**Background**
Survey firms map farmland, quarries and pipelines from fields with no runway. They need a battery-electric mapping drone that takes off and lands vertically and cruises on a fixed wing. The buyers fly the aircraft with their own crews and pay for their own repairs. We expect to build 300 a year.

The maker is a light-aircraft and instrument firm. It has machine, sheet, plastics, composites, printing and electronics shops, and regular suppliers of castings, mouldings, tubes, drives and cells.

**Goals**
- Carry 3 kg of payload at a take-off mass of no more than 17 kg.
- Fly for 2 hours and cover 100 km of track on one charge.
- Take off and land in wind of 12 m/s, on ground sloping 7° in any direction, in grass 100 mm high. Only the belly and landing gear may stand in the grass.
- Be rigged by two people in 10 minutes without tools.
- Let the crew change a failed motor or its electronics in 30 minutes with hand keys.

**Constraints**
- Span no more than 4 m.
- Taken apart, no piece longer than 1.6 m. Every piece must pass a car's tailgate opening, 1.0 m wide and 0.7 m high.
- The payload looks straight down. The standard camera has a 104 x 84 mm base with four M3 threads on 76 x 60 mm. Its lens is 62 mm across and reaches 26 mm below the base. It needs 12 V, and an RJ45 socket in the payload bay for reading out the survey.
- Work from -15 to +40 °C and in showers.
- Build cost about €9,000, for a selling price near €30,000.

---

**Two hours from 17 kg**

Hover sets the power and cruise sets the energy. At 17 kg the weight is 167 N, or 42 N on each of four rotors. A 560 mm propeller needs 347 W for that in ideal flow. At 60% overall efficiency the four take 2.3 kW, or 52 A at 44.4 V. I allow 75 N a rotor for gusts, 1.8 times the weight.

The battery is twelve 25 Ah lithium-polymer cells in series. I estimate 8 A in cruise. With a fifth held back and three minutes of hover, (20 - 2.6) / 8 gives 2.2 h.

**Hovering in wind without paying for it in cruise**

A tail-sitter needs no extra motor, but it hovers with its wing broadside. At 12 m/s that is 88 Pa x 0.85 m² x 1.2 = 90 N of side force, over half the weight.

Tilting the lift rotors also saves a motor. Their pitch is 188 mm, so at their top 5,500 rpm they screw through the air at 17 m/s and have almost no thrust left in cruise. Coarser blades would cost hover power.

I therefore use four fixed lift rotors and a separate 475 mm cruise propeller of 305 mm pitch. Its motor and propeller cost 450 g.

Each lift motor is rated at 1.3 N m and peaks at 2.5. Estimated propeller drag is 31 N mm per newton of thrust, so hover takes 1.3 N m and 75 N takes 2.3. Neither leaves a tenth in hand, so the drag must be measured before release; if it is higher, the motors must grow. Each rotor leans 3° inboard. On a 0.49 m lever this adds 26 N mm of yaw per newton, nearly doubling the yaw control.

**A 3.54 m wing that goes in a car**

Two wing halves would each be 1.77 m long before any joiner. Three pieces work: a 1.11 m centre wing and two outer wings, each 1.42 m with its joiner.

In a 3 g pull-up an outer wing lifts about 153 N, centred 0.52 m out, which puts 80 N m on the joint. A 20 mm square carbon tube with a 16.4 mm bore has a section modulus of 730 mm³, so it sees 110 MPa. It slides into the centre wing's square spar. That spar governs: at mid-span it takes up to 153 x 1.08 + 96 x 0.28 = 192 N m on 845 mm³, or 227 MPa, which has to be checked against the tube's rated strength. A 10 mm round tube behind it takes the twist, the electrical plug mates in the same move, and a hasp locks the joint.

**Rotor arms that fold but cannot drop**

With fixed arms the centre wing would be 1.13 x 1.11 m and would not pass the tailgate. Each arm therefore drops 7 mm down its hinge pin and swings 90°. To rig it, the crew swing it out and lift it until a lug engages, and a sprung knob keeps it up. Thrust pushes the lug further home.

The longer arm puts 75 N x 0.332 m = 25 N m on its joint. The hinge halves are milled from 7075 aluminium. Four 4 mm carbon rods, 27 mm apart in height, carry the bending into the arm at about 440 N each, or 35 MPa.

**A cruise propeller 33 mm from the ground**

A blade stopped pointing down would stand in the grass. Landing gear some 70 mm taller would clear it, but would drag through the air for two hours. Instead, an encoder on the motor's rear shaft lets the controller park the blades level, 249 mm up. Holding them needs an estimated 0.12 N m at 17 m/s, against 1.4 rated. Full throttle takes an estimated 2.4 N m of the motor's 2.6 peak, which needs the same measurement.

**One servo for every surface**

I size the surfaces at 30 m/s, where dynamic pressure is 551 Pa. That pressure over the whole aileron gives 0.35 N m at the hinge, and 0.18 at the rudder. The all-moving tailplane pivots at 24% of its mean chord. With 49 N of lift acting 15 mm off the pivot it needs 0.74 N m.

The same 1.2 N m servo, through different horns, gives 0.69, 0.6 and 0.88 N m continuously.

**Twenty-eight shells, 300 times a year**

Carbon laminate would make the lightest skins. At two hours a shell and €40 an hour, 28 shells cost over €2,200 in labour, a quarter of the build cost. I choose vacuum-formed sheet: ASA for wings, tail and pod, and polycarbonate for the arms. The ASA proves too heavy for the full payload, as the last section shows. Female moulds keep the outside true. Every shell must open toward its parting line, and the sheet thins in the creases.

Carbon tubes carry the main loads. Ribs and the pod's frames are laser cut, in birch ply where lightness counts and phenolic laminate where they take more load. Wing covers, servo hatches and the frames under them are printed in PA12, since a few hundred a year don't pay for mould tools. The battery case is the exception: one injection-moulded half serves twice, in flame-retardant PC-ABS. Spigots and the arms' hinge pins are turned. Motors, controllers, servos, connectors and propellers are bought.

**Pod, battery and camera**

The battery slides in from the front and balances the camera behind it. The wing's four studs drop into keyholes on the pod and slide back 13 mm, and a sprung lever locks them.

The camera tray stands on four soft mounts of 4.5 N/mm. A 3 kg payload sinks 29.4 / 18 = 1.6 mm, and the standard lens has 8.9 mm above the window.

**Wiring, building and repair**

Heavy leads rise from the pod to a power board in the centre wing, then run to five speed controllers. Arm leads pass through the middle of the hinges to a slack loop in each arm. Nose, tail, wings and pod each have a plug.

The centre wing is built round its spar and closed with the upper skin last. Outer wings, tail and nose drive are built separately. Each arm is built with its motor and pinned to the wing, and then gets its controller and propeller. Each controller sits on a finned aluminium hatch with two screws. Each lift motor has four screws, reached through holes in the arm's belly.

**Against the brief**

- Payload and mass: missed. The budget is 14.65 kg with a 0.65 kg camera. My estimate for these materials is 16.5 kg, which leaves about 1.15 kg of payload at 17 kg. This is the price of formed skins. With 3 kg aboard, hover would take 1.4 N m a motor, above its continuous rating. The ASA shells weigh about 2.6 m² x 1.2 kg/m² = 3.1 kg. They must give way to carbon laminate that saves 3 - 1.15 = 1.85 kg, and at least 0.08 kg more for the taller feet below; whether it can, and at what cost, has to be worked out.
- 2 hours: 2.2 h estimated, to be tested.
- 100 km: 122 km in 2 hours at 17 m/s, to be tested. At 17 kg that speed asks a lift coefficient of 167 / (177 x 0.85) = 1.1, close to the stall. Full loads may have to fly faster and use more current. The autopilot keeps a safe margin over the measured stall speed; if that draws over (20 - 2.6) / 2 = 8.7 A, the wing must grow.
- Wind of 12 m/s: to be tested.
- Slope: met for a level touchdown in still air. The nose touches at 9.2° nose-down, a wing tip at about 10° and the tailplane at about 13° nose-up. Missed in a wind of 12 m/s, when the drone comes down tilted. The wing tip allows 167 x tan 3° = 8.8 N of side wind. I expect more, so the drone takes off and lands nose to wind. Head wind of some 8 x 44.4 / 17 x 88 / 177 = 10 N then tilts it about 3.5°, and the nose has only 2.2° to spare. The feet must be at least 10 mm taller, which gives it about 5°. Every height in the model counts from the ground, so the whole aircraft has to be raised with them.
- Grass: met on level ground with the propeller parked; the lowest part, the stick antenna, is about 130 mm up. Missed on a 7° slope: in a level touchdown a wing tip on the uphill side is 300 - 1,644 x tan 7° = 98 mm up. The taller feet put that right in still air, but leave 8 mm, which 0.3° of roll uses up. For a tilted touchdown in wind they must be taller still; how much has to be worked out, then tested. The tail and the arms stay clear in a level touchdown. With the tail uphill the ground rises 1.01 m x tan 7° = 124 mm under its end, and a fin below the boom would dip 85 mm into the grass. The whole fin therefore stands above the boom, and the tail stays about 119 mm up with its tailplane level, as the autopilot sets it to land. With a rear corner uphill the ground rises 0.57 m x tan 7° = 70 mm under the rear arms' fins. They end 170 mm up, which only just clears the grass; 40 mm deeper, they would dip in by 40 mm. The tail's fin is 0.55 m tall; with 185 mm less it would lack the 0.025 m² that a lower fin and deeper arm fins are worth at the tail. If the encoder or its controller fails, the propeller may break on landing. That stays open: it needs a second way to park the blades, which isn't in the model yet. The spinning disc still passes 33 mm above the ground, so ground runs need a stand. The autopilot must lock the cruise motor on the ground, until the stand's plug in the payload socket frees it; neither lock nor plug is in the model yet.
- Rigging: no tools needed; 10 minutes to be tested.
- Repair in 30 minutes: to be tested.
- Span: met, 3.54 m.
- Longest piece: met, 1.42 m.
- Tailgate: the folded centre wing is about 0.5 m deep without its blades, and the tail 0.57 m high. Opposite blades overlap when folded. How to turn them so that they pass has to be worked out, as taking them off needs a key.
- Camera: met for base, threads, lens, 12 V and RJ45. A clear view straight down isn't shown: the port's opening is 60 mm, so the lens's corner rays have to be drawn through it.
- Temperature: to be tested. The battery has a heater, and each aileron has 2 mm of extra end gap against about 1.7 mm of skin shrinkage.
- Showers: to be tested. The wing's top covers and the controller hatches are bedded in sealant, but the servo hatches have open slots and some plywood at the ailerons is exposed. The slots need seals and the plywood varnish.
- Build cost: not costed, which must be done before release. Untooled printed parts and the shared servo serve it, but carbon for the 20 ASA shells takes 20 x 2 x 40 = €1,600 in labour.

The model that follows still has the ASA shells and the lower feet, and release waits for lighter shells, taller feet and the other open points above.

design.py (build123d, millimetres) builds the pieces and their assembly, and ends with product, the parts list, where each made piece names the folder of its shop programs. Its other words: bodies: what moves as one, the first standing still; joins: how the copies of a body hold; joints: a tree, each at 0 in the pose drawn; stops: copies that meet at the end of a range; loops: pins that close a linkage; springs: their two ends; cables: drawn only; order: each copy with the way it comes from, and how far; show: about six seconds of the product at work; bends: pressed aside as the other moves; yearly: how many are made in a year; spec: the ratings, loads, sizes and flows of such a product; drives: what moves each axis; tools: tool points with their payload; balances: it walks, flies, swims or balances. Part 1 of 5:

FILE: design.py
import functools
import math

from build123d import *

# Lift-plus-cruise mapping drone. x runs to the right wing tip, y forward from the leading edge, z up from the floor.

# ---- Fits
BOND = 0.05  # bond line between machined or cut faces
SKIN_BOND = 0.19  # bond line on the free side of a formed skin
RIM = 0.09  # half the bond line between two half shells
SEAM = 0.25  # gap at the end of a shell
LEAD_IN = 0.5
PRESS = 0.02  # a dowel's hole is reamed so much under its size
PLY, PLATE, THIN_PLATE = 3, 3, 2  # ribs, frames, light plates

# ---- Wing
SPAN = 3540
WING_Z, INCIDENCE, DIHEDRAL = 270, 3.5, 2.2
CENTRE_HALF, ROOT_CHORD = 555, 295
THICKNESS, CAMBER = 0.13, 0.025  # four-digit section, highest at 40%
SKIN, DOUBLER, CREASE = 1.1, 1.25, 0.6
PANEL, TIP_CHORD, TIP_SWEEP, ROOT_GAP = 1166, 150, 60, 1.3
# upturned tip: out, up, leading edge, trailing edge, roll, thickness
TIP_ROWS = [(0, 0, -60, -210, 0, 1), (12, 1, -63, -209, 10, 0.95), (25, 6, -73, -208.5, 30, 0.85), (36, 15, -90, -208, 48, 0.7), (44, 28, -113, -207.5, 62, 0.5), (49, 42, -142, -207, 70, 0.25)]
MAIN_SPAR, SPAR_SIDE, JOINER, JOINER_IN, JOINER_OUT = (-90, 11.5), 23, 20, 200, 200  # square carbon tubes
REAR_SPAR, SLEEVE_D, PEG_D, PEG_IN, PEG_OUT = (-200, 6.5), 12, 10, 140, 102  # round carbon tubes
SLEEVE_BORE = PEG_D + 0.2
DRAG_SPAR, DRAG_SPAR_D = (-236, 4), 10  # the keel's second hold on the wing, a round carbon tube
PANEL_SPAR_Y, PANEL_SPAR_D, PANEL_SPAR = -118, (28, 12), 1156  # tapered carbon tube
CENTRE_RIBS = (135, 270, 415)
PANEL_RIBS = (0.5, 98, 196, 470, 660, 1000, 1150)
WING_PLUG, WING_PLUG_SIZE = (-158, 7), (24, 10)
LOOM_Y, LOOM_D = -142, 7  # cable way behind the spar
COMPASS_Y, COMPASS_SIZE = -156, (20, 16, 7)  # on the right wing's outer rib, a metre from the nearest motor lead
HASP_Y, HASP_PAD = -133, (26, 38, 1.3)
CAP_D, CAP_HOLE, CAP_OUT = 20, 16, 17  # round cap over the end of an aileron's pin
# centre body: y, half width above and below the parting, top, bottom, fullness above and below
BODY_ROWS = [(45, 25.2, 25.2, 295.3, 244.7, 2, 2), (20, 26.2, 26.2, 296, 244, 2, 2), (0, 34, 34, 296.7, 239.5, 2, 2.3), (-25, 58, 46, 297.5, 233, 1.9, 3), (-60, 88, 52, 298, 232.5, 2, 4),
             (-115, 116, 54, 298, 232.5, 2, 4), (-175, 106, 54, 296, 232.5, 2, 4), (-235, 90, 56, 292, 232.5, 2, 3.6), (-275, 72, 68, 288.5, 232.5, 1.9, 2.8), (-298, 56, 56, 286.5, 233.5, 1.9, 2.6),
             (-320, 32, 32, 283.5, 236, 2.2, 2.6), (-345, 22, 22, 280.5, 239.5, 2.4, 2.6), (-362, 20.5, 20.5, 279.5, 240.5, 2.4, 2.6)]
BODY_FRONT, BODY_REAR = 29.5, -345
# covers: middle, width, length
MIDDLE_COVER, SIDE_COVER = ((0, -174), 108, 116), ((472, -149), 74, 72)
COVER_WALL, COVER_R, COVER_GAP, COVER_LEDGE, COVER_INSET = 1.2, 7, 0.3, 4, 7
COVER_SEAT, COVER_BOSS, FRAME_RIB = 2.2, 4.0, 6  # screw seat and boss below the surface, and the frame's rib
PUCK_Y, PUCK_D, PUCK_Z = -297, 44, 294
STICK_AT, BUSH_SEAT, BUSH_FLANGE, SMA_HOLE = (295, -50), 10, (16, 1.5), 6.5

# ---- Keel, nose drive and boom
KEEL_X, KEEL_FOOT, KEEL_DECK = 21, 239.5, 268
KEEL_WINDOW, WEB_WINDOW, WINDOW_R = ((-164, 257.5), (44, 15)), ((-147, 5), (64, 20)), 5  # ways for the arms' leads
KEEL_TOP_Y = -104  # ahead of here the keel is bonded to the upper skin
BELLY_Y, BELLY_HALF, BELLY_T = (-234, -58), 25, 4
NOSE_BULKHEADS, TAIL_BULKHEADS = (-16, -44), (-266, -294)
NOSE_Z, NOSE_TUBE_D, NOSE_TUBE_Y, TUBE_WALL = 270, 50, (32, 318), 1
NOSE_SHANK_D, NOSE_SPIGOT_Y, SPRING_PIN_Y, SPRING_PIN_D = 36, (-50, 80), 58, 6
NOSE_SCREW_Y, MOTOR_FACE_Y, CRUISE_PROP_Y, SPINNER_TIP_Y = 306, 321, 401, 436
CRUISE_PCD, CRUISE_HUB = 30, 14  # four M4 on a 30 circle, as 41 mm outrunners have
# The cruise propeller is parked level for take-off and landing: an encoder on the motor's rear shaft gives its controller the blades' angle
DRIVE_PCD, DRIVE_PIN_D, DRIVE_PIN = 17, 3, 6  # two pins clock the propeller to the rotor, and so to the encoder
REAR_SHAFT_D, REAR_SHAFT, PLUG_BORE = 6, 13, 12
ENCODER_D, ENCODER_H, ENCODER_PCD, ENCODER_PILOT, ENCODER_SCREW = 22, 16.5, 17, 1.5, 20  # two M2, and a pilot in the motor plug's bore
MAGNET_HUB_D, MAGNET_HUB_SEAT, MAGNET_T, MAGNET_GAP = 8, 12, 2.5, 1
PHASE_HOLE, PHASE_HOLE_AT = 8, (0, -15.5)  # the motor's leads pass the plug's floor above the encoder
# cruise blade: radius, leading edge, trailing edge, pitch angle, thickness
CRUISE_BLADE = [(8, 9, -9, 20, 9), (28, 10, -9, 42, 6), (55, 17, -13, 38, 4.6), (95, 21, -17, 27, 3.8), (145, 18, -16, 19, 2.8), (195, 11, -12, 14, 1.9), (226, 5, -9, 12, 1.3), (237, -1, -7, 11, 0.9)]
BOOM_Z, BOOM_D, BOOM_Y = 260, 30, (-1264, -358)
BOOM_SHANK_D, BOOM_SPIGOT_Y, COLLAR_D, COLLAR = 30, (-418, -260), 40, 24
BOOM_KEYS, KEY_D, KEY, KEY_OUT = [(0, -17.5), (0, 17.5)], 3, 16, 7  # two dowels keep the boom from rolling
HANDLE_STUD_Y, HANDLE_PIVOT_Y, HANDLE_T, HANDLE_TAIL = -351.5, -373, 2.5, 34
HANDLE_DRAW, BOOM_BUTTON_Y = 0.7, -393  # the rise of the hooks' ramps, and the snap button that locks the boom from below
TRAY_Y, TRAY_SIZE, TRAY_HOLES, PILOT_SIZE, PILOT_HOLES, GEL = -174, (74, 102), (62, 92), (56, 64), (48, 56), 9
POWER_Y, POWER_SIZE, POWER_HOLES, STANDOFF, BOARD_T = -176, (40, 120), (31, 100), 5, 1.6  # all four screws lie under the middle cover
# where the leads meet the boards, each in the board's own plane
INLET_PAD, NOSE_PAD, ARM_PAD_X, ARM_PAD_Y = (7.5, 52), (4, 22), 12, ((26, 19), (5, -2))
SIDE_PORTS, REAR_PORTS, POWER_PORT_X, PORT_HEIGHT = (18, 7, -5.5, -17.5), (7.5, -12), 0, 2.2  # front arm, radio, wing, rear arm; supply, boom
BALANCE_PORT, CHARGER_PORT, HEATER_PORT, SIGNAL_PORT, PORT_PITCH, PORT_TOP = (0, 14), (22, 14), (-30, -16), (0, -16), 1.25, 4.2

# ---- Arms
ARM_X, ARM_ROLL = 530, 3  # the thrust leans inboard and the front right propeller turns clockwise, so that lean and drag yaw the aircraft the same way
FRONT_ROTOR_Y, REAR_ROTOR_Y = 358, -620
FRONT_HINGE, REAR_HINGE = (26, 271), (-343, 256)  # y and z of the joint faces
FRONT_ARM, REAR_ARM = FRONT_ROTOR_Y - FRONT_HINGE[0], REAR_HINGE[0] - REAR_ROTOR_Y
ARM_W, ARM_H, ARM_R, ARM_WALL = 31, 50, 11, 1.4
ARM_DIP, ARM_BELLY, FRONT_OVERHANG, REAR_OVERHANG = 14, -30, 28, 45
# beam through the wing's end: y, bottom, top
BEAM_ROWS = [(45, 246, 296), (0, 246, 296), (-40, 243.5, 291), (-80, 240, 284), (-160, 235, 275), (-230, 232, 270), (-275, 231, 276), (-312, 231, 281), (-362, 231, 281)]
BEAM_WEB, BEAM_WEB_X, WEB_FILLET = 2, 10, 30
BEAM_WEB_CROWN = [(-33, 286), (-78, 295), (-140, 295), (-244, 265)]  # follows the skin, and ramps down clear of its creases
BEAM_WEB_OUTLINE = [(13.5, 252), (13.5, 290), (-8, 290), BEAM_WEB_CROWN[0], BEAM_WEB_CROWN[-1], (-275, 270), (-305, 275), (-330.5, 275), (-330.5, 237), (-240, 237.5), (-80, 245.5), (-10, 252)]
BEAM_FLOOR = ((-16, 253), (-302, 238.7))  # y and z of the ends of the strip that ties the two webs
WING_SPIGOT, WING_SPIGOT_H, WING_POCKET = 26, 38, (11, 32)  # bonded and screwed between the webs
WEB_SCREWS = [(-18, 11), (-18, -11), (-32, 11), (-32, -11)]  # from the joint face; the first one's head shows through the skin
HINGE_W, HINGE_H, HINGE_R, HINGE_T, SPIGOT = 33, 52, 10, 12, 14
PIN_X, PIN_D, KNUCKLE_R, KNUCKLE_Z, DROP = -24, 6, 6, (-11, 16), 7
BUSH_D, BUSH = 8, 10  # wrapped bush 6 x 8 x 10
LUG_X, LUG_W, LUG_Z, LUG_PIN_Y, LUG_PIN_D = 4.5, 10, (-16.5, -8.5), -6, 5
WINDOW, WINDOW_Z = (16, 18), 9  # cable way
KNOB_Y, KNOB_W, KNOB_ARM, KNOB_T, KNOB_RIB, KNOB_STOP = 6, 11, 15, 5.8, 3.2, (6.5, -6)
COIL_D, COIL_WIRE, COIL_H = 7.4, 0.5, 3.5  # torsion spring, 1100 MPa with the knob at its open stop
ARM_SCREWS = [(19, -8), (19, 8)]
ARM_ROD_D, ARM_ROD_Z, ARM_ROD_SEAT, ARM_RODS = 4, 13.5, 11, (220, 165)  # four carbon rods carry each arm's bending, front and rear
SEAT_LENGTH, SEAT_Z, SEAT_NOTCH_Z, SEAT_T, SEAT_D = 40, (-14, 5), 4, 3, 46
LIFT_PCD, PROP_PCD = 25, 15  # four M4 on a 25 circle and four M3 on a 15 circle, as 62 mm outrunners have
MOTOR_D, MOTOR_H, PROP_HUB, CLAMP_T = 67, 29, 7, 2
# lift blade: radius, leading edge, trailing edge, pitch angle, thickness
LIFT_BLADE = [(8, 13, -13, 0, 6), (26, 12.5, -12.5, 3, 6), (42, 12, -15, 11, 5.5), (68, 14, -29, 18, 5), (100, 16, -34.5, 16, 4.6), (140, 17.5, -29, 12, 3.8), (190, 17.5, -20.5, 9, 3), (240, 15.5, -12, 7, 2.1), (268, 11, -8, 6.5, 1.5), (280, 2, -6, 6, 0.9)]
# each speed controller stands on a finned hatch in the belly of its arm or of the nose tube
ESC_SIZE, ESC_SHIFT, ESC_PLUG, ESC_PLUG_Z = (11, 66, 34), -6, (11, 14, 12), (9, 25)
SINK, SINK_Z, SINK_Y, NOSE_SINK_Y, SINK_SCREWS, SINK_OPENING = (23, 98, 2.5), -22, 80, 240, 89, (15, 80)
SINK_WALL, SINK_WALL_X, SINK_FIN, SINK_FINS, SINK_PITCH = (2.5, 66, 20), -5.5, (1.5, 76, 6), 5, 4.8
KEY_HOLE = 7.5  # under each motor screw, for the screw and its key; they also drain and vent the arm
LEAD_SLOT_Y = -13  # the motor's leads pass its seat here
# fin under a rear arm: height, leading edge, chord, thickness
ARM_FIN_ROWS = [(-15, 133, 176, 13), (-77, 138, 150, 8), (-83, 141, 145, 6), (-86, 149, 135, 3.6)]

# ---- Ailerons, servos and links
AILERON_X, AILERON_CHORD, AILERON_R, AILERON_Z = (294, 854), (52, 43), (8, 6.7), (4, 3.2)
AILERON_WALL, AILERON_PIN_D, END_GAP, SHROUD = 0.7, 5, 1, 5.5
AILERON_SPAR_D, AILERON_PIN, PIN_OUT, SHROUD_WEB_Y = 8, 36, 10, 8.9
AILERON_FLOAT = 2  # more gap at the outer end, where the wing's skin shrinks in the cold
HORN, HORN_T = 25, 2
SERVO, SERVO_SHAFT, SERVO_ARM, SERVO_ARM_Z, SERVO_EARS = (12, 30, 30), 8, 20, (3, 5.5), (-12, 26)
LINK, BALL_W, BALL_D, LINK_BODY, SHORT_ROD, LONG_ROD, ROD_SLEEVE = 50, 5, 6, 16, 32, 120, 98
SERVO_DROP = 3  # below the aileron's hinge
AILERON_HATCH = ((18, 45), 62, 60)

# ---- Tail
FIN_TE, FAIRING_Y = -1303.5, (-1304, -1040)
# fin: height, leading edge, thickness
FIN_ROWS = [(262, -1046, 27), (575, -1131, 15), (760, -1182, 10.5), (781, -1191, 9.5), (796, -1205, 8.2), (805, -1222, 6.3), (809, -1243, 4)]
FIN_SPAR_Y, FIN_SPAR_D, FIN_SPAR_Z, FIN_RIB_Z, FIN_LOOM_Y = -1156, 8, (245.5, 539.5), 400, -1135
RUDDER_Y, RUDDER_Z, RUDDER_R, RUDDER_ROD_D, RUDDER_HORN, RUDDER_HORN_Z = -1250, (303, 532), 5.4, 3, 22, 366
FIN_HATCH = ((-1197, 334), 64, 104)
FIN_FRAME_RIB = 5  # carries the servos' push
PITCH_SERVO, PITCH_HORN, ROCKER_BOSS_Y = (-1189, 287), (-36, 32), -1316
PIVOT_Y, ROCKER_W, FORK_Y, PIVOT_D = -1290, 14, (-1326, -1242), 4  # the pivot lies at 24% of the tailplane's mean chord, inside the fairing
TONGUE_T, TONGUE_END, THUMB_Y = 6, -1376, -1362
# tailplane: x, leading edge, trailing edge, thickness
TAIL_ROWS = [(0, -1250, -1434, 18), (300, -1257, -1379, 12), (316, -1261, -1376.5, 11), (329, -1272, -1374, 9), (337, -1288, -1372.5, 6.5), (340, -1308, -1372, 3.6)]
TAIL_SLOT, TAIL_SLOT_Y, TAIL_SPAR_Y, TAIL_SPAR_D, TAIL_SPAR_X, TAIL_RIB_X = 36, -1331, -1312, 6, (21, 285), 278

# ---- Pod
POD_WALL = 1.3
# half section, as parts of its half width and its height
POD_SECTION = [(0, 0), (0.3, 0.007), (0.58, 0.017), (0.82, 0.055), (0.96, 0.14), (1, 0.25), (0.955, 0.45), (0.85, 0.68), (0.71, 0.85), (0.49, 0.952), (0.24, 0.99), (0, 1)]
# y, half width, bottom, top
POD_ROWS = [(155, 90.5, 19, 184), (140, 91.5, 17.5, 185.5), (80, 94, 14, 188), (-275, 94, 14, 188), (-310, 93, 15, 187), (-325, 92, 16, 186)]
NOSE_ROWS = [(130, 92.3, 16.5, 186.7), (140, 91.5, 17.5, 185.5), (175, 87.5, 20, 178), (213, 78, 23, 165), (245, 65, 28, 148), (272, 48, 37, 125), (290, 27, 50, 99), (302, 3.5, 69, 75)]
CONE_ROWS = [(-300, 93.8, 14.2, 187.8), (-310, 93, 15, 187), (-350, 87, 21, 181.5), (-390, 78, 30, 174), (-430, 66, 44, 164), (-470, 49, 62, 151), (-510, 26, 86, 133), (-530, 11, 101, 121), (-537, 3.5, 108, 114.5)]
POD_FRONT, POD_REAR, PYLON_TOP = 140, -310, 232
# pylon: height, nose, tail, half width; and its half section along the chord
PYLON_ROWS = [(165, 14, -303, 50), (184, -2, -302, 43), (202, -13, -300, 37.5), (220, -18, -298, 36), (240, -20, -297, 35.5)]
PYLON_SECTION = [(0, 0), (0.012, 0.2), (0.05, 0.47), (0.12, 0.73), (0.24, 0.93), (0.4, 1), (0.58, 0.95), (0.74, 0.76), (0.88, 0.44), (1, 0.09)]
FEET, FOOT_X, FOOT_SIZE = (45, -265), 71, (29, 70)
FRAME_Y = (137, -89, -219, -304.5, *(y + PLATE / 2 for y in FEET))  # front faces; the last two stand on the feet
FLOOR_Z, FLOOR_HALF = 28, 60
RAIL_Z, RAIL_T, STUDS, SLIDE = 224, 4, [(-15, -75), (15, -75), (-15, -205), (15, -205)], 13
RAIL_Y, CHEEK_X, CHEEK_T, CHEEK_FOOT = (-30, -230), 21, 6, 175  # two cheeks tie the rail to the frames
RAIL_SCREWS, CHEEK_SCREWS = (-100, -140, -178), (180, 205)  # y in the rail, z in the frames
STUD_NECK, STUD_HEAD, STUD_BORE, PYLON_PLUG_Y = 7, 12, 4.3, -118
LOCK_AT, LOCK_STOP, LOCK_GRIP = (-15, -45), 11, (-29, 10)  # pivot, stop pin beside it, handle
LOCK_PAST, LOCK_WIRE, LOCK_COIL_H = 2, 0.7, 7  # degrees past centre; torsion spring, 900 MPa at the open stop
PANEL_Z, ROUND_SOCKET_X, DATA_SOCKET_X = 166, -26, 14
CONE_PLATE_Y, CONE_SCREWS = -371, [(0, 40), (0, 162)]  # a plate shuts off the tip of the tail cone
PORT_Y, PORT_SIZE, PORT_R, PORT_D = -200, (108, 100), 10, 72
PORT_Z, PORT_FLOOR, BUMPER_T, GLASS_D, APERTURE = 8, 3, 6, 68, 60  # only a foam bumper reaches down to the feet
FLANK = 6.1  # place of hinges and hasps on the section
HASP_PIVOT, HASP_W, HASP_OPEN, COVER_OPEN = (-13, 4.5), 16, 111, 145
BATTERY_HALF, BATTERY_Y, BATTERY_H, CASE_WALL, CASE_DRAFT = 73, (-84, 151), 93, 1.5, 0.6
CELL, CELLS, CELL_Y, TAB_Z = (10.4, 187, 87), 12, 54.5, (20, 67)
CELL_PAD, CELL_PAD_R = (180, 80, 1.5), 3  # foam between the cells lets each swell by a tenth
CELL_PITCH = CELL[0] + CELL_PAD[2]
CHARGER_SOCKET, CHARGER_SOCKET_SIZE = (60, 72), (9, 30)  # in the lid, for the charger's balance lead
BLADE_X, FUSE = 9, (30, 8, 10)
BATTERY_Z = FLOOR_Z + PLATE + BOND
BATTERY_PLUG_Z, BMS_SIZE, BMS_HOLES, BMS_Z = 106, (96, 44), (86, 34), 62
CATCH_Z, CATCH_H, BATTERY_PLAY = BATTERY_Z + BATTERY_H / 2, 30, 0.4
DAMPERS, DAMPER_H, TRAY_SLIDE = (96, 110), 15, 8
PITOT_X, PITOT_Z, PITOT_TIP, PITOT_D = -1013, 257, 171, 10

# ---- Cables
MAIN_D, ARM_LEAD_D, SIGNAL_D, LOOM_LEAD_D, COAX_D = 5.5, 3.2, 2, 3, 1.8  # 8 and 14 AWG, screened pair, four cores or more, coaxial
POWER_LANE, SIGNAL_LANE, UNDER_SPAR, CLIP_Y = 5, 9.5, -9, (-80, -207)  # heights over the chord, and the clips in the beam

# ---- Where the modules lie
WING = Location((0, 0, WING_Z), (INCIDENCE, 0, 0))
RIGHT_PANEL = WING * Location((CENTRE_HALF + ROOT_GAP, 0, 0), (0, -DIHEDRAL, 0))
SIDEWAYS, CROSSWISE, FORWARD = Plane.YZ.location, Plane.XZ.location, Rot(-90, 0, 0)
SUBTRACT, INTERSECT = Mode.SUBTRACT, Mode.INTERSECT
SIDES = (1, -1)


# ---------------------------------------------------------------- features and sections
def block(x0, x1, y0, y1, z0, z1, mode=Mode.ADD):
    """A box between these faces, on the piece being built."""
    add(Solid.make_box(abs(x1 - x0), abs(y1 - y0), abs(z1 - z0), Plane((min(x0, x1), min(y0, y1), min(z0, z1)))), mode=mode)


def peg(d, a, b, mode=Mode.ADD):
    """A cylinder from a to b, on the piece being built."""
    way = Vector(b) - Vector(a)
    add(Solid.make_cylinder(d / 2, way.length, Plane(a, z_dir=way)), mode=mode)


def hole(d, a, b):
    peg(d, a, b, SUBTRACT)


def lead_in(d, at, inward):
    """Chamfers the mouth of a hole, on the piece being built."""
    add(Solid.make_cone(d / 2 + LEAD_IN, d / 2, LEAD_IN, Plane(at, z_dir=inward)), mode=SUBTRACT)


def pad(plane, at, size, r, low, high, mode=Mode.ADD):
    """A rounded rectangle on that plane, raised from low to high, on the piece being built."""
    add(rounded_prism(plane, at, size, r, low, high), mode=mode)


def rounded_prism(plane, at, size, r, low, high):
    outline = Face.make_rect(*size)
    outline = outline.fillet_2d(r, outline.vertices()) if r else outline
    return Solid.extrude(plane.location * Pos(*at, low) * outline, plane.z_dir * (high - low))


def turned(profile):
    """A piece turned about z from its half section (radius, z)."""
    with BuildPart() as piece:
        with BuildSketch(Plane.XZ):
            Polygon(*profile, align=None)
        revolve(axis=Axis.Z)
    return piece.part


def tube(d, bore, length):
    return turned([(bore / 2, 0), (d / 2, 0), (d / 2, length), (bore / 2, length)])


def nosed_tube(d, bore, length, nose=LEAD_IN, mouth=0):
    """With a chamfer outside at both ends, or in the bore."""
    r, b = d / 2, bore / 2
    outside = [(r - nose, 0), (r, nose), (r, length - nose), (r - nose, length)] if nose else [(r, 0), (r, length)]
    return turned(outside + ([(b + mouth, length), (b, length - mouth), (b, mouth), (b + mouth, 0)] if mouth else [(b, length), (b, 0)]))


def on_circle(d, count=4, start=45, at=(0, 0)):
    return [(at[0] + d / 2 * math.cos(a), at[1] + d / 2 * math.sin(a)) for a in (math.radians(start + 360 * k / count) for k in range(count))]


def corners(w, h, at=(0, 0)):
    return [(at[0] + i * w / 2, at[1] + j * h / 2) for i in (-1, 1) for j in (-1, 1)]


def other_hand(piece):
    with BuildPart() as twin:
        add(piece.mirror(Plane.YZ))
    return twin.part


def handed(place, side, even="x"):
    """The place on the left side (side -1) of what lies at place on the right; the piece is its own mirror image across the axis named."""
    if side > 0:
        return place
    plane = Plane(place)
    origin, x, z = (Vector(-v.X, v.Y, v.Z) for v in (plane.origin, plane.x_dir, plane.z_dir))
    return Plane(origin, -x if even == "x" else x, -z if even == "z" else z).location


def point(place, *at):
    return tuple((place * Pos(*at)).position)


def way(place, *direction):
    return tuple(Vector(point(place, *direction)) - place.position)


def eased(rows, at):
    """The row at this station, on curves that pass through the given rows and never overshoot them."""
    rows = sorted(rows)
    rates = [[(v - u) / (b[0] - a[0]) for u, v in zip(a, b)] for a, b in zip(rows, rows[1:])]
    slopes = [rates[0], *([2 * p * q / (p + q) if p * q > 0 else 0 for p, q in zip(a, b)] for a, b in zip(rates, rates[1:])), rates[-1]]
    k = max(0, min(len(rows) - 2, sum(r[0] <= at for r in rows) - 1))
    h = rows[k + 1][0] - rows[k][0]
    t = (at - rows[k][0]) / h
    return [(1 + 2 * t) * (1 - t) ** 2 * a + t * (1 - t) ** 2 * h * p + t * t * (3 - 2 * t) * b + t * t * (t - 1) * h * q for a, b, p, q in zip(rows[k], rows[k + 1], slopes[k], slopes[k + 1])]


def inside(rows, at, depth, signs):
    """That row, so far under the surface; signs say which way each size moves."""
    row, before, after = (eased(rows, at + step) for step in (0, -0.5, 0.5))
    return [v + s * depth * math.hypot(1, b - a) for v, a, b, s in zip(row, before, after, signs)]


def set_in(outline, at, depth):
    """The points of outline(at), so far under the surface that the outlines span; the room inside lies on their left."""
    points, before, after = ([Vector(p) for p in outline(at + step)] for step in (0, -0.5, 0.5))
    line = curve(points).geom_adaptor()
    normals = [Vector(-along.Y(), along.X()).normalized() for along in (line.DN(k, 1) for k in range(len(points)))]
    return [tuple(p + n * depth * math.hypot(1, (b - a).dot(n)))[:2] for p, n, a, b in zip(points, normals, before, after)]


def steps(a, b, count):
    return [a + (b - a) * k / count for k in range(count + 1)]


def curve(points):
    return Edge.make_spline([Vector(p) for p in points], parameters=list(range(len(points))))


def half_section(plane, points, skirt):
    """A half shell's section: a curve over the parting line (second coordinate 0), closed by a skirt below it."""
    a, b = points[0], points[-1]
    rim = [b, (b[0], -skirt), (a[0], -skirt), a]
    return plane.location * Wire([curve(points), *(Edge.make_line(p, q) for p, q in zip(rim, rim[1:]))])


def arch(plane, u0, u1, high, r, skirt):
    """A half shell's section with a flat crown, round shoulders and 1.5 degrees of draft."""
    draft = math.radians(1.5)
    reach = r / math.cos(draft) + (high - r) * math.tan(draft)
    sides = [[(u + s * (reach - r * math.cos(t)), high - r + r * math.sin(t)) for t in (draft, math.pi / 4, math.pi / 2)] for u, s in ((u0, 1), (u1, -1))]
    feet = [(u0 - skirt * math.tan(draft), -skirt), (u1 + skirt * math.tan(draft), -skirt)]
    edges = [Edge.make_line(feet[0], sides[0][0]), Edge.make_three_point_arc(*sides[0]), Edge.make_line(sides[0][2], sides[1][2]),
             Edge.make_three_point_arc(*sides[1][::-1]), Edge.make_line(sides[1][0], feet[1]), Edge.make_line(feet[1], feet[0])]
    return plane.location * Wire(edges)


def foil(nose, chord, thick, depth=0, camber=0, wall=SKIN):
    """Points (y, height) of one side of a four-digit section, so far under its surface. The camber is negative for the lower side."""
    core, points = chord - 2 * wall, []
    for k in range(21):
        u = 1 - math.cos(math.pi * k / 40)
        half = 5 * thick * (0.2969 * math.sqrt(u) - 0.126 * u - 0.3516 * u ** 2 + 0.2843 * u ** 3 - 0.1036 * u ** 4)
        mean = camber * core * (1 - ((u - 0.4) / (0.4 if u < 0.4 else 0.6)) ** 2)
        points.append(Vector(nose - wall - core * u, half + mean + 0.5 * u))
    normals = [Vector(1, 0), *(Vector((b - a).Y, -(b - a).X).normalized() for a, b in zip(points, points[2:])), Vector(-1, 1)]
    return [((p + n * (wall - depth)).X, (p + n * (wall - depth)).Y) for p, n in zip(points, normals)]


def wing_foil(x, side, depth=0):
    """The wing's upper (1) or lower (-1) side, so far out from an outer wing's root."""
    chord = ROOT_CHORD + (TIP_CHORD - ROOT_CHORD) * x / PANEL
    return foil(-TIP_SWEEP * x / PANEL, chord, THICKNESS * (chord - 2 * SKIN), depth, side * CAMBER)


def height(points, y):
    return eased(points, y)[1]


def mid_height(x, y):
    return (height(wing_foil(x, 1), y) - height(wing_foil(x, -1), y)) / 2


def on_skin(x, y, side=1):
    """A place on the wing's upper or lower skin at this station of an outer wing, with z upward."""
    line = wing_foil(x, side)
    return Location((0, y, side * (height(line, y) + 0.1)), (side * math.degrees(math.atan((height(line, y + 6) - height(line, y - 6)) / 12)), 0, 0))


def rib_face(upper, lower, front=0.025, rear=0.88):
    """A rib's outline between the two sides of a section, from one part of its chord to another."""
    ends = [upper[0][0] + share * (upper[-1][0] - upper[0][0]) for share in (front, rear)]
    with BuildSketch() as outline:
        add(Face(Wire([curve(upper), Edge.make_line(upper[-1], (lower[-1][0], -lower[-1][1])), curve([(y, -z) for y, z in lower])])))
        with Locations((sum(ends) / 2, 0)):
            Rectangle(ends[0] - ends[1], 100, mode=INTERSECT)
    return outline.sketch.face()


def skirt(depth):
    return 3 + depth


def lofted(sections, ruled=False):
    return Solid.make_loft(sections, ruled)


def surface_at(body, plane, at):
    """How high the body's surface stands over this place on the plane."""
    hits = body.find_intersection_points(Axis(plane.from_local_coords((*at, 0)), plane.z_dir))
    return max(plane.to_local_coords(p).Z for p, _ in hits)


def cover_screws(hatch):
    at, w, h = hatch
    return corners(w - 2 * COVER_INSET, h - 2 * COVER_INSET, at)


def cover_seats(body, plane, hatch, below):
    """The places of a cover's four screws, so far below its surface."""
    return [plane.location * Pos(*at, surface_at(body(0), plane, at) - below) for at in cover_screws(hatch)]


def cover(body, plane, hatch):
    """A flush cover, with a counterbored boss at each corner; body(depth) is the shell that it closes."""
    at, w, h = hatch
    with BuildPart() as piece:
        pad(plane, at, (w - 2 * COVER_GAP, h - 2 * COVER_GAP), COVER_R - COVER_GAP, 0.5, 60)
        add(body(0), mode=INTERSECT)
        add(body(COVER_WALL), mode=SUBTRACT)
        for seat in cover_seats(body, plane, hatch, 0):
            add((seat * Pos(0, 0, -COVER_BOSS) * Solid.make_cylinder(4, 10)).intersect(body(COVER_WALL / 2)))
            hole(5.2, point(seat, 0, 0, -COVER_SEAT), point(seat, 0, 0, 5))
            hole(2.9, point(seat, 0, 0, -10), point(seat, 0, 0, 0))
    return piece.part


def cover_frame(body, plane, hatch, wall=SKIN, rib=0):
    """The ledge under a cover, with a post for a heat-set insert at each corner, and a rib round it where a hand leans on the wing."""
    at, w, h = hatch
    ledge = wall + SKIN_BOND
    with BuildPart() as piece:
        with BuildSketch(plane.offset(0.5)):
            with Locations(at):
                RectangleRounded(w + 2 * COVER_LEDGE, h + 2 * COVER_LEDGE, COVER_R + COVER_LEDGE)
                RectangleRounded(w - 2 * COVER_LEDGE, h - 2 * COVER_LEDGE, 2, mode=SUBTRACT)
            with Locations(*cover_screws(hatch)):
                Circle(7)
        extrude(amount=60)
        add(body(ledge), mode=INTERSECT)
        add(body(ledge + 1.5), mode=SUBTRACT)
        if rib:
            band = [rounded_prism(plane, at, (w + 2 * out, h + 2 * out), COVER_R + out, 0.5, 60) for out in (COVER_LEDGE - 0.2, COVER_LEDGE - 2.4)]
            add(band[0].cut(band[1]).intersect(body(ledge + 0.7)).solid().cut(Pos(plane.z_dir * -rib) * body(ledge + 1.5)))
        for seat in cover_seats(body, plane, hatch, COVER_BOSS):
            add((seat * Pos(0, 0, -1.5) * Solid.make_cylinder(5.6, 10)).cut(seat * Pos(0, 0, -2) * Solid.make_cylinder(5.6, 0.1)).intersect(body(ledge + 0.7)))
            peg(7.5, point(seat, 0, 0, -5), point(seat, 0, 0, -1))
            hole(8.6, point(seat, 0, 0, 0), point(seat, 0, 0, 10))
            hole(3.5, point(seat, 0, 0, -6), point(seat, 0, 0, 1))
    return piece.part


def window(plane, hatch):
    at, w, h = hatch
    pad(plane, at, (w, h), COVER_R, 0.5, 60, SUBTRACT)


# ---------------------------------------------------------------- centre wing (in the plane of its chord)
LEVEL = WING.inverse()


def chord_z(y):
    return WING_Z + y * math.tan(math.radians(INCIDENCE))


def upright(y, side):
    """The plane across the centre wing at y, with its second axis away from the parting."""
    return Plane(LEVEL * Plane((0, y, chord_z(y)), (1, 0, 0), (0, -side, 0)).location)


def spanwise(x, side):
    return Plane((x, 0, 0), (0, 1, 0), (side, 0, 0))


@functools.cache
def centre_foil(side, depth=0, past=0):
    return lofted([half_section(spanwise(s * (CENTRE_HALF + past + depth), side), wing_foil(0, side, depth), skirt(depth)) for s in SIDES], True)


@functools.cache
def centre_body(side, depth=0):
    """The fairing from the nose socket to the boom seat."""
    sections = []
    for y in steps(BODY_ROWS[0][0] + depth, BODY_ROWS[-1][0] - depth, 28):
        _, upper, lower, top, bottom, *full = inside(BODY_ROWS, y, depth, (0, -1, -1, -1, 1, 0, 0))
        half, high, n = (upper, top - chord_z(y), full[0]) if side > 0 else (lower, chord_z(y) - bottom, full[1])
        reach = [(abs(math.cos(t)) ** n + math.sin(t) ** n) ** (-1 / n) if 0 < t < 3.14 else 1 for t in steps(0, math.pi, 16)]
        sections.append(half_section(upright(y, side), [(half * r * math.cos(t), high * r * math.sin(t)) for r, t in zip(reach, steps(0, math.pi, 16))], skirt(depth) + 1.5))
    return lofted(sections)


@functools.cache
def beam(side, x, depth=0):
    """The rotor beam that runs fore and aft through the wing's end."""
    sections = []
    for y in steps(BEAM_ROWS[0][0] + depth, BEAM_ROWS[-1][0] - depth, 16):
        _, bottom, top = inside(BEAM_ROWS, y, depth, (0, 1, -1))
        sections.append(arch(upright(y, side), x - ARM_W / 2 + depth, x + ARM_W / 2 - depth, top - chord_z(y) if side > 0 else chord_z(y) - bottom, ARM_R - depth, skirt(depth) + 1.5))
    return lofted(sections)


def centre_shape(side, depth=0, past=0):
    return centre_foil(side, depth, past).fuse(centre_body(side, depth), beam(side, ARM_X, depth), beam(side, -ARM_X, depth))


def centre_ends():
    """Where the skins are trimmed square to the fittings: x, the width, y and the way that the waste lies."""
    front, rear = FRONT_HINGE[0] - HINGE_T - SEAM, REAR_HINGE[0] + HINGE_T + SEAM
    return [(0, 70, BODY_FRONT, 1), (0, 70, BODY_REAR, -1), *((s * ARM_X, 40, y, out) for s in SIDES for y, out in ((front, 1), (rear, -1)))]


def centre_skin(side):
    with BuildPart() as skin:
        add(centre_shape(side))
        add(centre_shape(side, SKIN), mode=SUBTRACT)
        for x in (ARM_X, -ARM_X):  # the sheet thins in the creases
            add(beam(side, x, CREASE).intersect(centre_foil(side, CREASE)), mode=SUBTRACT)
        if side < 0:
            add(centre_body(side, SKIN - 0.3).intersect(centre_foil(side, SKIN - 0.3)), mode=SUBTRACT)
        block(-600, 600, -400, 100, side * RIM, -side * 20, SUBTRACT)
        for x, wide, y, out in centre_ends():
            add(LEVEL * rounded_prism(Plane.XY, (x, y + out * 30), (wide, 60), 0, 200, 320), mode=SUBTRACT)
    return skin.part


def top_covers():
    (x, y), w, h = SIDE_COVER
    return [MIDDLE_COVER, SIDE_COVER, ((-x, y), w, h)]


def web_screws(rear):
    """y and z of the screws that hold a hinge between the webs."""
    y, z = REAR_HINGE if rear else FRONT_HINGE
    return [(y - back if rear else y + back, z + up) for back, up in WEB_SCREWS]


HEAD_HOLE = 6.3


def head_holes():
    """Where a screw's head shows in the side of a beam, and the way inward."""
    return [((x + side * ARM_W / 2, *web_screws(rear)[0]), (-side, 0, 0)) for rear in (False, True) for x in (ARM_X, -ARM_X) for side in SIDES]


def make_centre_upper_skin():
    with BuildPart() as skin:
        add(centre_skin(1))
        for at, inward in head_holes():
            hole(HEAD_HOLE, point(LEVEL, *at), point(LEVEL, *(Vector(at) + Vector(inward) * 4)))
        for hatch in top_covers():
            window(Plane.XY, hatch)
        hole(8, point(LEVEL, 0, PUCK_Y, 275), point(LEVEL, 0, PUCK_Y, 300))  # antenna lead
    return skin.part


BELLY_WINDOW = ((0, -142), (46, 150))  # the studs and the plug pass here


def make_centre_lower_skin():
    with BuildPart() as skin:
        add(centre_skin(-1))
        pad(Plane.XY, *BELLY_WINDOW, 6, -50, -10, SUBTRACT)
        hole(BUSH_SEAT + 0.5, (*STICK_AT, -20), (*STICK_AT, 0))
    return skin.part


def upper_body(depth):
    return centre_body(1, depth)


def upper_foil(depth):
    return centre_foil(1, depth)


def make_middle_cover():
    return cover(upper_body, Plane.XY, MIDDLE_COVER)


def make_middle_frame():
    return cover_frame(upper_body, Plane.XY, MIDDLE_COVER, rib=FRAME_RIB)


def make_side_cover():
    return cover(upper_foil, Plane.XY, SIDE_COVER)


def make_side_frame():
    return cover_frame(upper_foil, Plane.XY, SIDE_COVER, rib=FRAME_RIB)


def wing_rib_face(x, rear=0.88):
    return rib_face(*(wing_foil(x, side, SKIN + SKIN_BOND) for side in SIDES), rear=rear)


def centre_rib(thick, opening):
    with BuildPart() as rib:
        with BuildSketch():
            add(wing_rib_face(0))
            with Locations(MAIN_SPAR):
                Rectangle(SPAR_SIDE + 2 * BOND, SPAR_SIDE + 2 * BOND, mode=SUBTRACT)
            with Locations(REAR_SPAR):
                Circle(SLEEVE_D / 2 + BOND, mode=SUBTRACT)
            with Locations(opening[0]):
                RectangleRounded(*opening[1:], mode=SUBTRACT)
            if thick == PLY:
                with Locations((-48, 4.5)):
                    SlotOverall(36, 16, mode=SUBTRACT)
                with Locations(DRAG_SPAR):
                    Circle(DRAG_SPAR_D / 2 + BOND, mode=SUBTRACT)
        extrude(amount=thick)
    return rib.part


def make_centre_rib():
    return centre_rib(PLY, ((-146, 5.5), 68, 19, 9))  # cable way


def make_end_rib():
    return centre_rib(THIN_PLATE, (WING_PLUG, WING_PLUG_SIZE[0] + 4.2, WING_PLUG_SIZE[1] + 4.2, 2))


IN_WING = Location((0, WING_Z, 0), (0, 0, INCIDENCE))  # the chord's plane, in a side view


def make_beam_web():
    """Its crown is bonded to the upper skin."""
    with BuildPart() as web:
        with BuildSketch():
            add(IN_WING * rib_face(*(wing_foil(0, side, SKIN + 2 * BOND) for side in SIDES), 0.09, 0.86))
            Polygon(*BEAM_WEB_CROWN, align=None, mode=INTERSECT)
            Polygon(*BEAM_WEB_OUTLINE, align=None)
            fillet([v for v in vertices() if (round(v.X, 2), round(v.Y, 2)) in BEAM_WEB_CROWN], WEB_FILLET)
            with Locations(IN_WING * Pos(*MAIN_SPAR)):
                RectangleRounded(SPAR_SIDE + 2 * BOND, SPAR_SIDE + 2 * BOND, 1.5, mode=SUBTRACT)
            with Locations(IN_WING * Pos(*REAR_SPAR)):
                Circle(SLEEVE_D / 2 + BOND, mode=SUBTRACT)
            with Locations(IN_WING * Pos(*WEB_WINDOW[0])):
                RectangleRounded(*WEB_WINDOW[1], WINDOW_R, mode=SUBTRACT)
            with Locations(*web_screws(False), *web_screws(True)):
                Circle(1.6, mode=SUBTRACT)
        extrude(amount=BEAM_WEB)
    return web.part


def make_beam_floor():
    """Bonded between the webs' lower edges, it keeps them from swaying."""
    with BuildPart() as strip:
        pad(Plane.XY, (0, 0), (2 * (BEAM_WEB_X - BOND), round(math.dist(*BEAM_FLOOR))), 1, 0, PLATE)
    return strip.part


def make_keel_plate():
    front, rear, body = NOSE_BULKHEADS[0] + 3, TAIL_BULKHEADS[1] - 6, WING * centre_body(1, SKIN + SKIN_BOND)
    crown = [(y, surface_at(body, Plane.XY, (KEEL_X + PLATE, y))) for y in steps(front, KEEL_TOP_Y, 7)]
    with BuildPart() as keel:
        with BuildSketch():
            with BuildLine():
                Spline(*crown)
                Polyline(crown[-1], (-122, KEEL_DECK), (-236, KEEL_DECK), (-252, 279), (rear, 277), (rear, 243), (-260, KEEL_FOOT), (-50, KEEL_FOOT), (front, 247), crown[0])
            make_face()
            with Locations(IN_WING * Pos(*MAIN_SPAR)):
                RectangleRounded(SPAR_SIDE + 2 * BOND, SPAR_SIDE + 2 * BOND, 1.5, mode=SUBTRACT)
            with Locations(IN_WING * Pos(*DRAG_SPAR)):
                Circle(DRAG_SPAR_D / 2 + BOND, mode=SUBTRACT)
            with Locations(KEEL_WINDOW[0]):
                RectangleRounded(*KEEL_WINDOW[1], WINDOW_R, mode=SUBTRACT)
            with Locations(*[(y - PLATE / 2, z) for ys, z in ((NOSE_BULKHEADS, NOSE_Z), (TAIL_BULKHEADS, BOOM_Z)) for y in ys]):
                Rectangle(PLATE + 0.2, 16.2, mode=SUBTRACT)
        extrude(amount=PLATE, dir=(0, 0, 1))
    return keel.part


def liner(size, thick, flange):
    """Keeps the leads off the edge of a window in a metal plate; z = 0 is the plate's face."""
    w, h = size
    with BuildPart() as ring:
        pad(Plane.XY, (0, 0), (w + 4, h + 4), WINDOW_R + 2, 0.1, 0.1 + flange)
        pad(Plane.XY, (0, 0), (w - 0.4, h - 0.4), WINDOW_R - 0.2, -thick - 0.3, 0.1)
        pad(Plane.XY, (0, 0), (w - 2.4, h - 2.4), WINDOW_R - 1.2, -thick - 1, flange + 1, SUBTRACT)
    return ring.part


def make_keel_liner():
    return liner(KEEL_WINDOW[1], PLATE, 1.5)


def make_web_liner():
    return liner(WEB_WINDOW[1], BEAM_WEB, 3)


def bulkhead(shank, high):
    with BuildPart() as plate:
        with BuildSketch():
            RectangleRounded(2 * (KEEL_X - BOND), high, 9)
            Rectangle(2 * (KEEL_X + PLATE), 16)
            Circle(shank / 2 + BOND, mode=SUBTRACT)
        extrude(amount=PLATE)
    return plate.part


def make_nose_bulkhead():
    return bulkhead(NOSE_SHANK_D, 44)


def make_tail_bulkhead():
    return bulkhead(BOOM_SHANK_D, 38)


BELLY_Z = KEEL_FOOT - BOND - BELLY_T
POWER_POSTS = corners(*POWER_HOLES, (0, POWER_Y))


def make_belly_plate():
    with BuildPart() as plate:
        with BuildSketch():
            with Locations((0, sum(BELLY_Y) / 2)):
                RectangleRounded(2 * BELLY_HALF, BELLY_Y[1] - BELLY_Y[0], 6)
            with Locations((0, PYLON_PLUG_Y - 4)):
                RectangleRounded(22, 14, 4, mode=SUBTRACT)
            with Locations((0, -168)):
                RectangleRounded(28, 50, 6, mode=SUBTRACT)
        extrude(amount=BELLY_T)
        with Locations(*STUDS):
            Hole(2)
        with Locations(*POWER_POSTS):
            Hole(1.5)
    return plate.part


STUD_SLOT, STUD_TOP = RAIL_T + 0.15, BELLY_Z - RAIL_Z + 0.1


def make_pod_stud():
    bore, neck, head = STUD_BORE / 2, STUD_NECK / 2, STUD_HEAD / 2  # its head passes the keyhole and slides under the rail
    return turned([(bore, -3), (head - LEAD_IN, -3), (head, LEAD_IN - 3), (head, 0), (neck, 0), (neck, STUD_SLOT), (head, STUD_SLOT), (head, STUD_TOP), (bore, STUD_TOP)])


def make_avionics_tray():
    """It unscrews, and comes out through the middle cover's opening."""
    with BuildPart() as tray:
        with BuildSketch():
            RectangleRounded(*TRAY_SIZE, 5)
            RectangleRounded(28, 44, 6, mode=SUBTRACT)
            with Locations(*[(0, end * TRAY_SIZE[1] / 2) for end in SIDES]):
                RectangleRounded(44, 28, 6, mode=SUBTRACT)
            with Locations(*corners(*PILOT_HOLES)):
                Circle(1.25, mode=SUBTRACT)
            with Locations(*corners(*TRAY_HOLES)):
                Circle(1.45, mode=SUBTRACT)
        extrude(amount=PLATE)
    return tray.part


def make_tray_cleat():
    """Bonded to a keel plate; about the heat-set insert that takes a screw of the tray."""
    reach = TRAY_HOLES[0] / 2 - KEEL_X - PLATE - 0.1
    with BuildPart() as cleat:
        block(-reach, 0, -4.5, 4.5, -7, 0)
        peg(9, (0, 0, -7), (0, 0, 0))
        hole(3.5, (0, 0, -7), (0, 0, 0))
    return cleat.part


def make_radio_shelf():
    with BuildPart() as shelf:  # lies on the lower skin under each side cover
        pad(Plane.XY, SIDE_COVER[0], (50, 46), 4, -12, -6.5)
        add(centre_foil(-1, SKIN + SKIN_BOND), mode=INTERSECT)
        pad(Plane.XY, SIDE_COVER[0], (38, 32), 3, -13, -6, SUBTRACT)
    return shelf.part


def make_antenna_base():
    with BuildPart() as base:
        peg(PUCK_D + 1, (0, PUCK_Y, 268), (0, PUCK_Y, PUCK_Z))
        add(WING * centre_body(1, -0.1), mode=SUBTRACT)
        hole(8, (0, PUCK_Y, 268), (0, PUCK_Y, PUCK_Z))
    return base.part


def make_antenna_bush():
    """Bonded into the lower skin; it takes an SMA bulkhead, 1/4-36."""
    bore, seat, rim, low = SMA_HOLE / 2, BUSH_SEAT / 2, BUSH_FLANGE[0] / 2, -BUSH_FLANGE[1]
    return turned([(bore, low), (rim - LEAD_IN, low), (rim, low + LEAD_IN), (rim, 0), (seat, 0), (seat, 1.7), (seat - 0.3, 2), (bore, 2)])


def make_nose_spigot():
    """Along the nose tube's axis, with z as the aircraft's y."""
    (rear, tip), face, seat = NOSE_SPIGOT_Y, NOSE_TUBE_Y[0], NOSE_TUBE_D / 2 - TUBE_WALL - 0.05
    shank, flange = NOSE_SHANK_D / 2, BODY_FRONT + SEAM
    with BuildPart() as spigot:
        add(turned([(shank - 1.5, rear), (shank - LEAD_IN, rear), (shank, rear + LEAD_IN), (shank, flange), (NOSE_TUBE_D / 2, flange), (NOSE_TUBE_D / 2, face), (seat, face),
                    (seat, tip - 1.5), (seat - 0.8, tip), (seat - 1.7, tip), (seat - 1.7, face + 2), (shank - 1.5, face + 2)]))
        hole(SPRING_PIN_D + 0.1, (0, -30, SPRING_PIN_Y), (0, 30, SPRING_PIN_Y))
    return spigot.part


def make_boom_seat():
    (tip, front), face, seat = BOOM_SPIGOT_Y, BOOM_Y[1], BOOM_D / 2 - TUBE_WALL - 0.05
    shank, flange = BOOM_SHANK_D / 2, BODY_REAR - SEAM
    with BuildPart() as spigot:
        add(turned([(12.5, tip), (seat - 0.6, tip), (seat, tip + 1.5), (seat, face), (COLLAR_D / 2, face), (COLLAR_D / 2, flange), (shank, flange), (shank, front - LEAD_IN), (shank - LEAD_IN, front), (12.5, front)]))
        hole(3, (-30, 0, HANDLE_STUD_Y), (30, 0, HANDLE_STUD_Y))
        hole(SPRING_PIN_D + 0.1, (0, 0, BOOM_BUTTON_Y), (0, 30, BOOM_BUTTON_Y))
        for at in BOOM_KEYS:
            hole(KEY_D - PRESS, (*at, face), (*at, flange))
    return spigot.part


# ---------------------------------------------------------------- outer wing (the right one, in the plane of its chord)
def hinge_point(end):
    return Vector(AILERON_X[end], wing_foil(AILERON_X[end], 1)[-1][0] + AILERON_CHORD[end], AILERON_Z[end])

HINGE_LINE = hinge_point(1) - hinge_point(0)
AILERON_LENGTH = round(HINGE_LINE.length)
HINGE_FRAME = Plane(hinge_point(0), HINGE_LINE, HINGE_LINE.cross(Vector(0, 1, 0))).location
HINGE_PLAN = Location((hinge_point(0).X, hinge_point(0).Y, 0), (0, 0, math.degrees(math.atan2(HINGE_LINE.Y, HINGE_LINE.X))))
AILERON = HINGE_FRAME * Rot(math.degrees(math.atan2(AILERON_Z[0], AILERON_CHORD[0])), 0, 0)
UNDERSIDE = Plane(HINGE_PLAN * Rot(0, 180, 0) * Pos(-2 * AILERON_HATCH[0][0], 0, 0))
AILERON_GAP = (((AILERON_LENGTH + AILERON_FLOAT) / 2, SHROUD - 40), (AILERON_LENGTH + 2 * END_GAP + AILERON_FLOAT, 80))
CAP_AT = (AILERON_X[1] + CAP_OUT, hinge_point(1).Y + 2)
PITOT_SPAN = -PITOT_X - CENTRE_HALF - ROOT_GAP


@functools.cache
def panel_shape(side, depth=0, past=0):
    return lofted([half_section(spanwise(x, side), wing_foil(x, side, depth), skirt(depth)) for x in (-past - depth, PANEL + past + depth)], True)


def lower_panel(depth):
    return panel_shape(-1, depth)


def panel_skin(side, pitot=False):
    with BuildPart() as skin:
        add(panel_shape(side))
        add(panel_shape(side, SKIN), mode=SUBTRACT)
        block(-50, PANEL + 50, -400, 100, side * RIM, -side * 20, SUBTRACT)
        pad(Plane(HINGE_PLAN), *AILERON_GAP, 1.5, -30, 30, SUBTRACT)
        if side < 0:
            window(UNDERSIDE, AILERON_HATCH)
        else:
            hole(CAP_HOLE, (*CAP_AT, 0), (*CAP_AT, 30))
        if pitot:
            hole(5, (PITOT_SPAN, LOOM_Y, -20), (PITOT_SPAN, LOOM_Y, 0))
    return skin.part


def make_right_upper_skin():
    return panel_skin(1)


def make_right_lower_skin():
    return panel_skin(-1)


def make_left_upper_skin():
    return other_hand(panel_skin(1))


def make_left_lower_skin():
    return other_hand(panel_skin(-1, pitot=True))


def panel_spar_at(x):
    """Height and diameter of the tapered spar."""
    share = x / PANEL_SPAR
    return mid_height(0, PANEL_SPAR_Y) * (1 - share) + mid_height(PANEL_SPAR, PANEL_SPAR_Y) * share, PANEL_SPAR_D[0] * (1 - share) + PANEL_SPAR_D[1] * share


def in_panel(x, at):
    """Where a line that runs level in the centre wing crosses this station."""
    return at[0], at[1] / math.cos(math.radians(DIHEDRAL)) - (x + ROOT_GAP) * math.tan(math.radians(DIHEDRAL))


def panel_rib(number):
    x, thick = PANEL_RIBS[number], PLY if number else THIN_PLATE
    middle = x + thick / 2
    with BuildPart() as rib:
        with BuildSketch():
            add(wing_rib_face(x + thick, 0.71 if AILERON_X[0] < x < AILERON_X[1] else 0.88))
            with Locations((PANEL_SPAR_Y, panel_spar_at(middle)[0])):
                Circle(panel_spar_at(x)[1] / 2 + BOND, mode=SUBTRACT)
            if x < JOINER_OUT:
                with Locations(in_panel(middle, MAIN_SPAR)):
                    Rectangle(JOINER + 2 * BOND, JOINER + 0.25, mode=SUBTRACT)
            if x < PEG_OUT:
                with Locations(in_panel(middle, REAR_SPAR)):
                    Circle(PEG_D / 2 + 0.12, mode=SUBTRACT)
            if number:
                with Locations((LOOM_Y, mid_height(x, LOOM_Y))):
                    Circle(LOOM_D / 2 + (x < AILERON_X[0]), mode=SUBTRACT)
            else:
                with Locations(in_panel(middle, WING_PLUG)):
                    RectangleRounded(WING_PLUG_SIZE[0] + 4.2, WING_PLUG_SIZE[1] + 4.3, 2, mode=SUBTRACT)
        extrude(amount=thick)
    return rib.part


def make_root_rib():
    return panel_rib(0)


def make_peg_rib():
    return panel_rib(1)


def make_joiner_rib():
    return panel_rib(2)


def make_inner_rib():
    return panel_rib(3)


def make_middle_rib():
    return panel_rib(4)


def make_outer_rib():
    return panel_rib(5)


def make_tip_rib():
    return panel_rib(6)


HINGE_RIB_X = (-END_GAP - 0.3 - PLATE, AILERON_LENGTH + END_GAP + AILERON_FLOAT + 0.3)


def hinge_rib(end):
    """A short rib, square to the hinge, that carries the aileron's pin."""
    stations = steps(10, 22 - AILERON_CHORD[end], 4)
    sides = []
    for side in SIDES:
        spots = [point(HINGE_PLAN, HINGE_RIB_X[end] + PLATE, y, 0) for y in stations]
        sides.append([(y, side * height(wing_foil(p[0], side, SKIN + SKIN_BOND), p[1])) for y, p in zip(stations, spots)])
    with BuildPart() as rib:
        with BuildSketch():
            Polygon(*sides[0], *sides[1][::-1], align=None)
            with Locations((0, AILERON_Z[end])):
                Circle(AILERON_PIN_D / 2 + 0.05, mode=SUBTRACT)
        extrude(amount=PLATE)
    return rib.part


def make_inner_hinge_rib():
    return hinge_rib(0)


def make_outer_hinge_rib():
    return hinge_rib(1)


def make_shroud_web():
    """Closes the wing's box ahead of the aileron, from one hinge rib to the other."""
    stations = steps(HINGE_RIB_X[0] + PLATE + 0.1, HINGE_RIB_X[1] - 0.1, 4)
    spots = [point(HINGE_PLAN, x, SHROUD_WEB_Y, 0) for x in stations]
    top, bottom = ([(x, side * height(wing_foil(p[0], side, SKIN + SKIN_BOND), p[1])) for x, p in zip(stations, spots)] for side in SIDES)
    with BuildPart() as web:
        with BuildSketch():
            Polygon(*bottom, *top[::-1], align=None)
        extrude(amount=THIN_PLATE)
    return web.part


def wedge(r, chord, tail, foot):
    """One side of a control surface: a round nose about the hinge, and a straight flank to the trailing edge."""
    lean = math.atan2(r - tail, chord) + math.pi / 2
    arc = [(r * math.cos(t), r * math.sin(t)) for t in (0, lean / 2, lean)]
    rim = [arc[2], (-chord, tail), (-chord, foot), *([(r, foot), arc[0]] if foot else [arc[0]])]
    return Wire([Edge.make_three_point_arc(*arc), *(Edge.make_line(p, q) for p, q in zip(rim, rim[1:]))])


def aileron_size(x):
    return [a + (b - a) * x / AILERON_LENGTH for a, b in (AILERON_R, AILERON_CHORD)]


AILERON_SKIN_X = (HORN_T + 0.15, AILERON_LENGTH)


def aileron_shape(depth=0, past=0):
    ends = (AILERON_SKIN_X[0] - past - depth, AILERON_SKIN_X[1] + past + depth)
    return lofted([SIDEWAYS * Pos(0, 0, x) * wedge(aileron_size(x)[0] - depth, aileron_size(x)[1] - depth, 1.3 - depth, -skirt(depth)) for x in ends], True)


def make_aileron_skin():
    """The right aileron's upper and the left one's lower half."""
    with BuildPart() as skin:
        add(aileron_shape())
        add(aileron_shape(AILERON_WALL), mode=SUBTRACT)
        block(-10, 600, -100, 20, RIM, -20, SUBTRACT)
    return skin.part


def make_mating_aileron_skin():
    return other_hand(make_aileron_skin())


def wedge_face(r, chord, tail):
    half = Face(wedge(r, chord, tail, 0))
    return [half, half.mirror(Plane.XZ)]


def aileron_rib(x, bore=AILERON_PIN_D):
    r, chord = aileron_size(x + PLY)
    depth = AILERON_WALL + SKIN_BOND
    with BuildPart() as rib:
        with BuildSketch():
            add(wedge_face(r - depth, chord - depth, 1.3 - depth))
            with Locations((-chord, 0)):
                Rectangle(24, 10, mode=SUBTRACT)
            Circle(bore / 2 + BOND, mode=SUBTRACT)
        extrude(amount=PLY)
    return rib.part


AILERON_RIBS = (HORN_T + BOND, AILERON_LENGTH - PLY, AILERON_LENGTH / 2)
AILERON_SPAR = AILERON_LENGTH - HORN_T - 2 * PLY - 1


def make_aileron_root_rib():
    return aileron_rib(AILERON_RIBS[0])


def make_aileron_tip_rib():
    return aileron_rib(AILERON_RIBS[1])


def make_aileron_middle_rib():
    return aileron_rib(AILERON_RIBS[2], AILERON_SPAR_D)


HORN_EYE = point(AILERON.inverse() * HINGE_FRAME, 0, 0, -HORN)[1:]


def make_aileron_horn():
    with BuildPart() as horn:
        with BuildSketch():
            with Locations((0, 0)):
                Circle(3.4)
            with Locations((-12, -2)):
                Circle(3)
            with Locations(HORN_EYE):
                Circle(3.5)
            make_hull()
            with Locations((9, -11)):
                Circle(8, mode=SUBTRACT)  # clears the wing's skin
            add(wedge_face(AILERON_R[0] - 0.3, AILERON_CHORD[0] - 0.3, 1))
            Circle(AILERON_PIN_D / 2 + BOND, mode=SUBTRACT)
            with Locations(HORN_EYE):
                Circle(1, mode=SUBTRACT)
        extrude(amount=HORN_T)
    return horn.part


# the servo lies flat with its case outboard and aft, and its arm down through the hatch
AILERON_SERVO = HINGE_FRAME * Plane((HORN_T + SERVO_ARM_Z[0], LINK, -SERVO_DROP), (0, 0, -1), (-1, 0, 0)).location
EAR_Z, EAR_T, SERVO_SCREW = -SERVO[2] / 2, 3, 6  # middle and thickness of the servo's ears; its screws' seats


def servo_hatch(body, plane, hatch, servos):
    """A cover that carries servos on posts, with a slot for each one's arm."""
    with BuildPart() as piece:
        add(cover(body, plane, hatch))
        for servo in servos:
            for y in SERVO_EARS:
                add((servo * Solid.make_cylinder(3.7, 20, Plane((EAR_T / 2, y, EAR_Z), z_dir=(1, 0, 0)))).intersect(body(COVER_WALL / 2)))
                hole(2.4, point(servo, 0, y, EAR_Z), point(servo, 20, y, EAR_Z))
                hole(4.4, point(servo, SERVO_SCREW, y, EAR_Z), point(servo, 20, y, EAR_Z))
            add(servo * rounded_prism(Plane.YZ, (0, sum(SERVO_ARM_Z) / 2), (22, 4), 1.5, 0, 20), mode=SUBTRACT)
    return piece.part


def make_right_servo_hatch():
    return servo_hatch(lower_panel, UNDERSIDE, AILERON_HATCH, [AILERON_SERVO])


def make_left_servo_hatch():
    return other_hand(make_right_servo_hatch())


def make_right_hatch_frame():
    return cover_frame(lower_panel, UNDERSIDE, AILERON_HATCH)
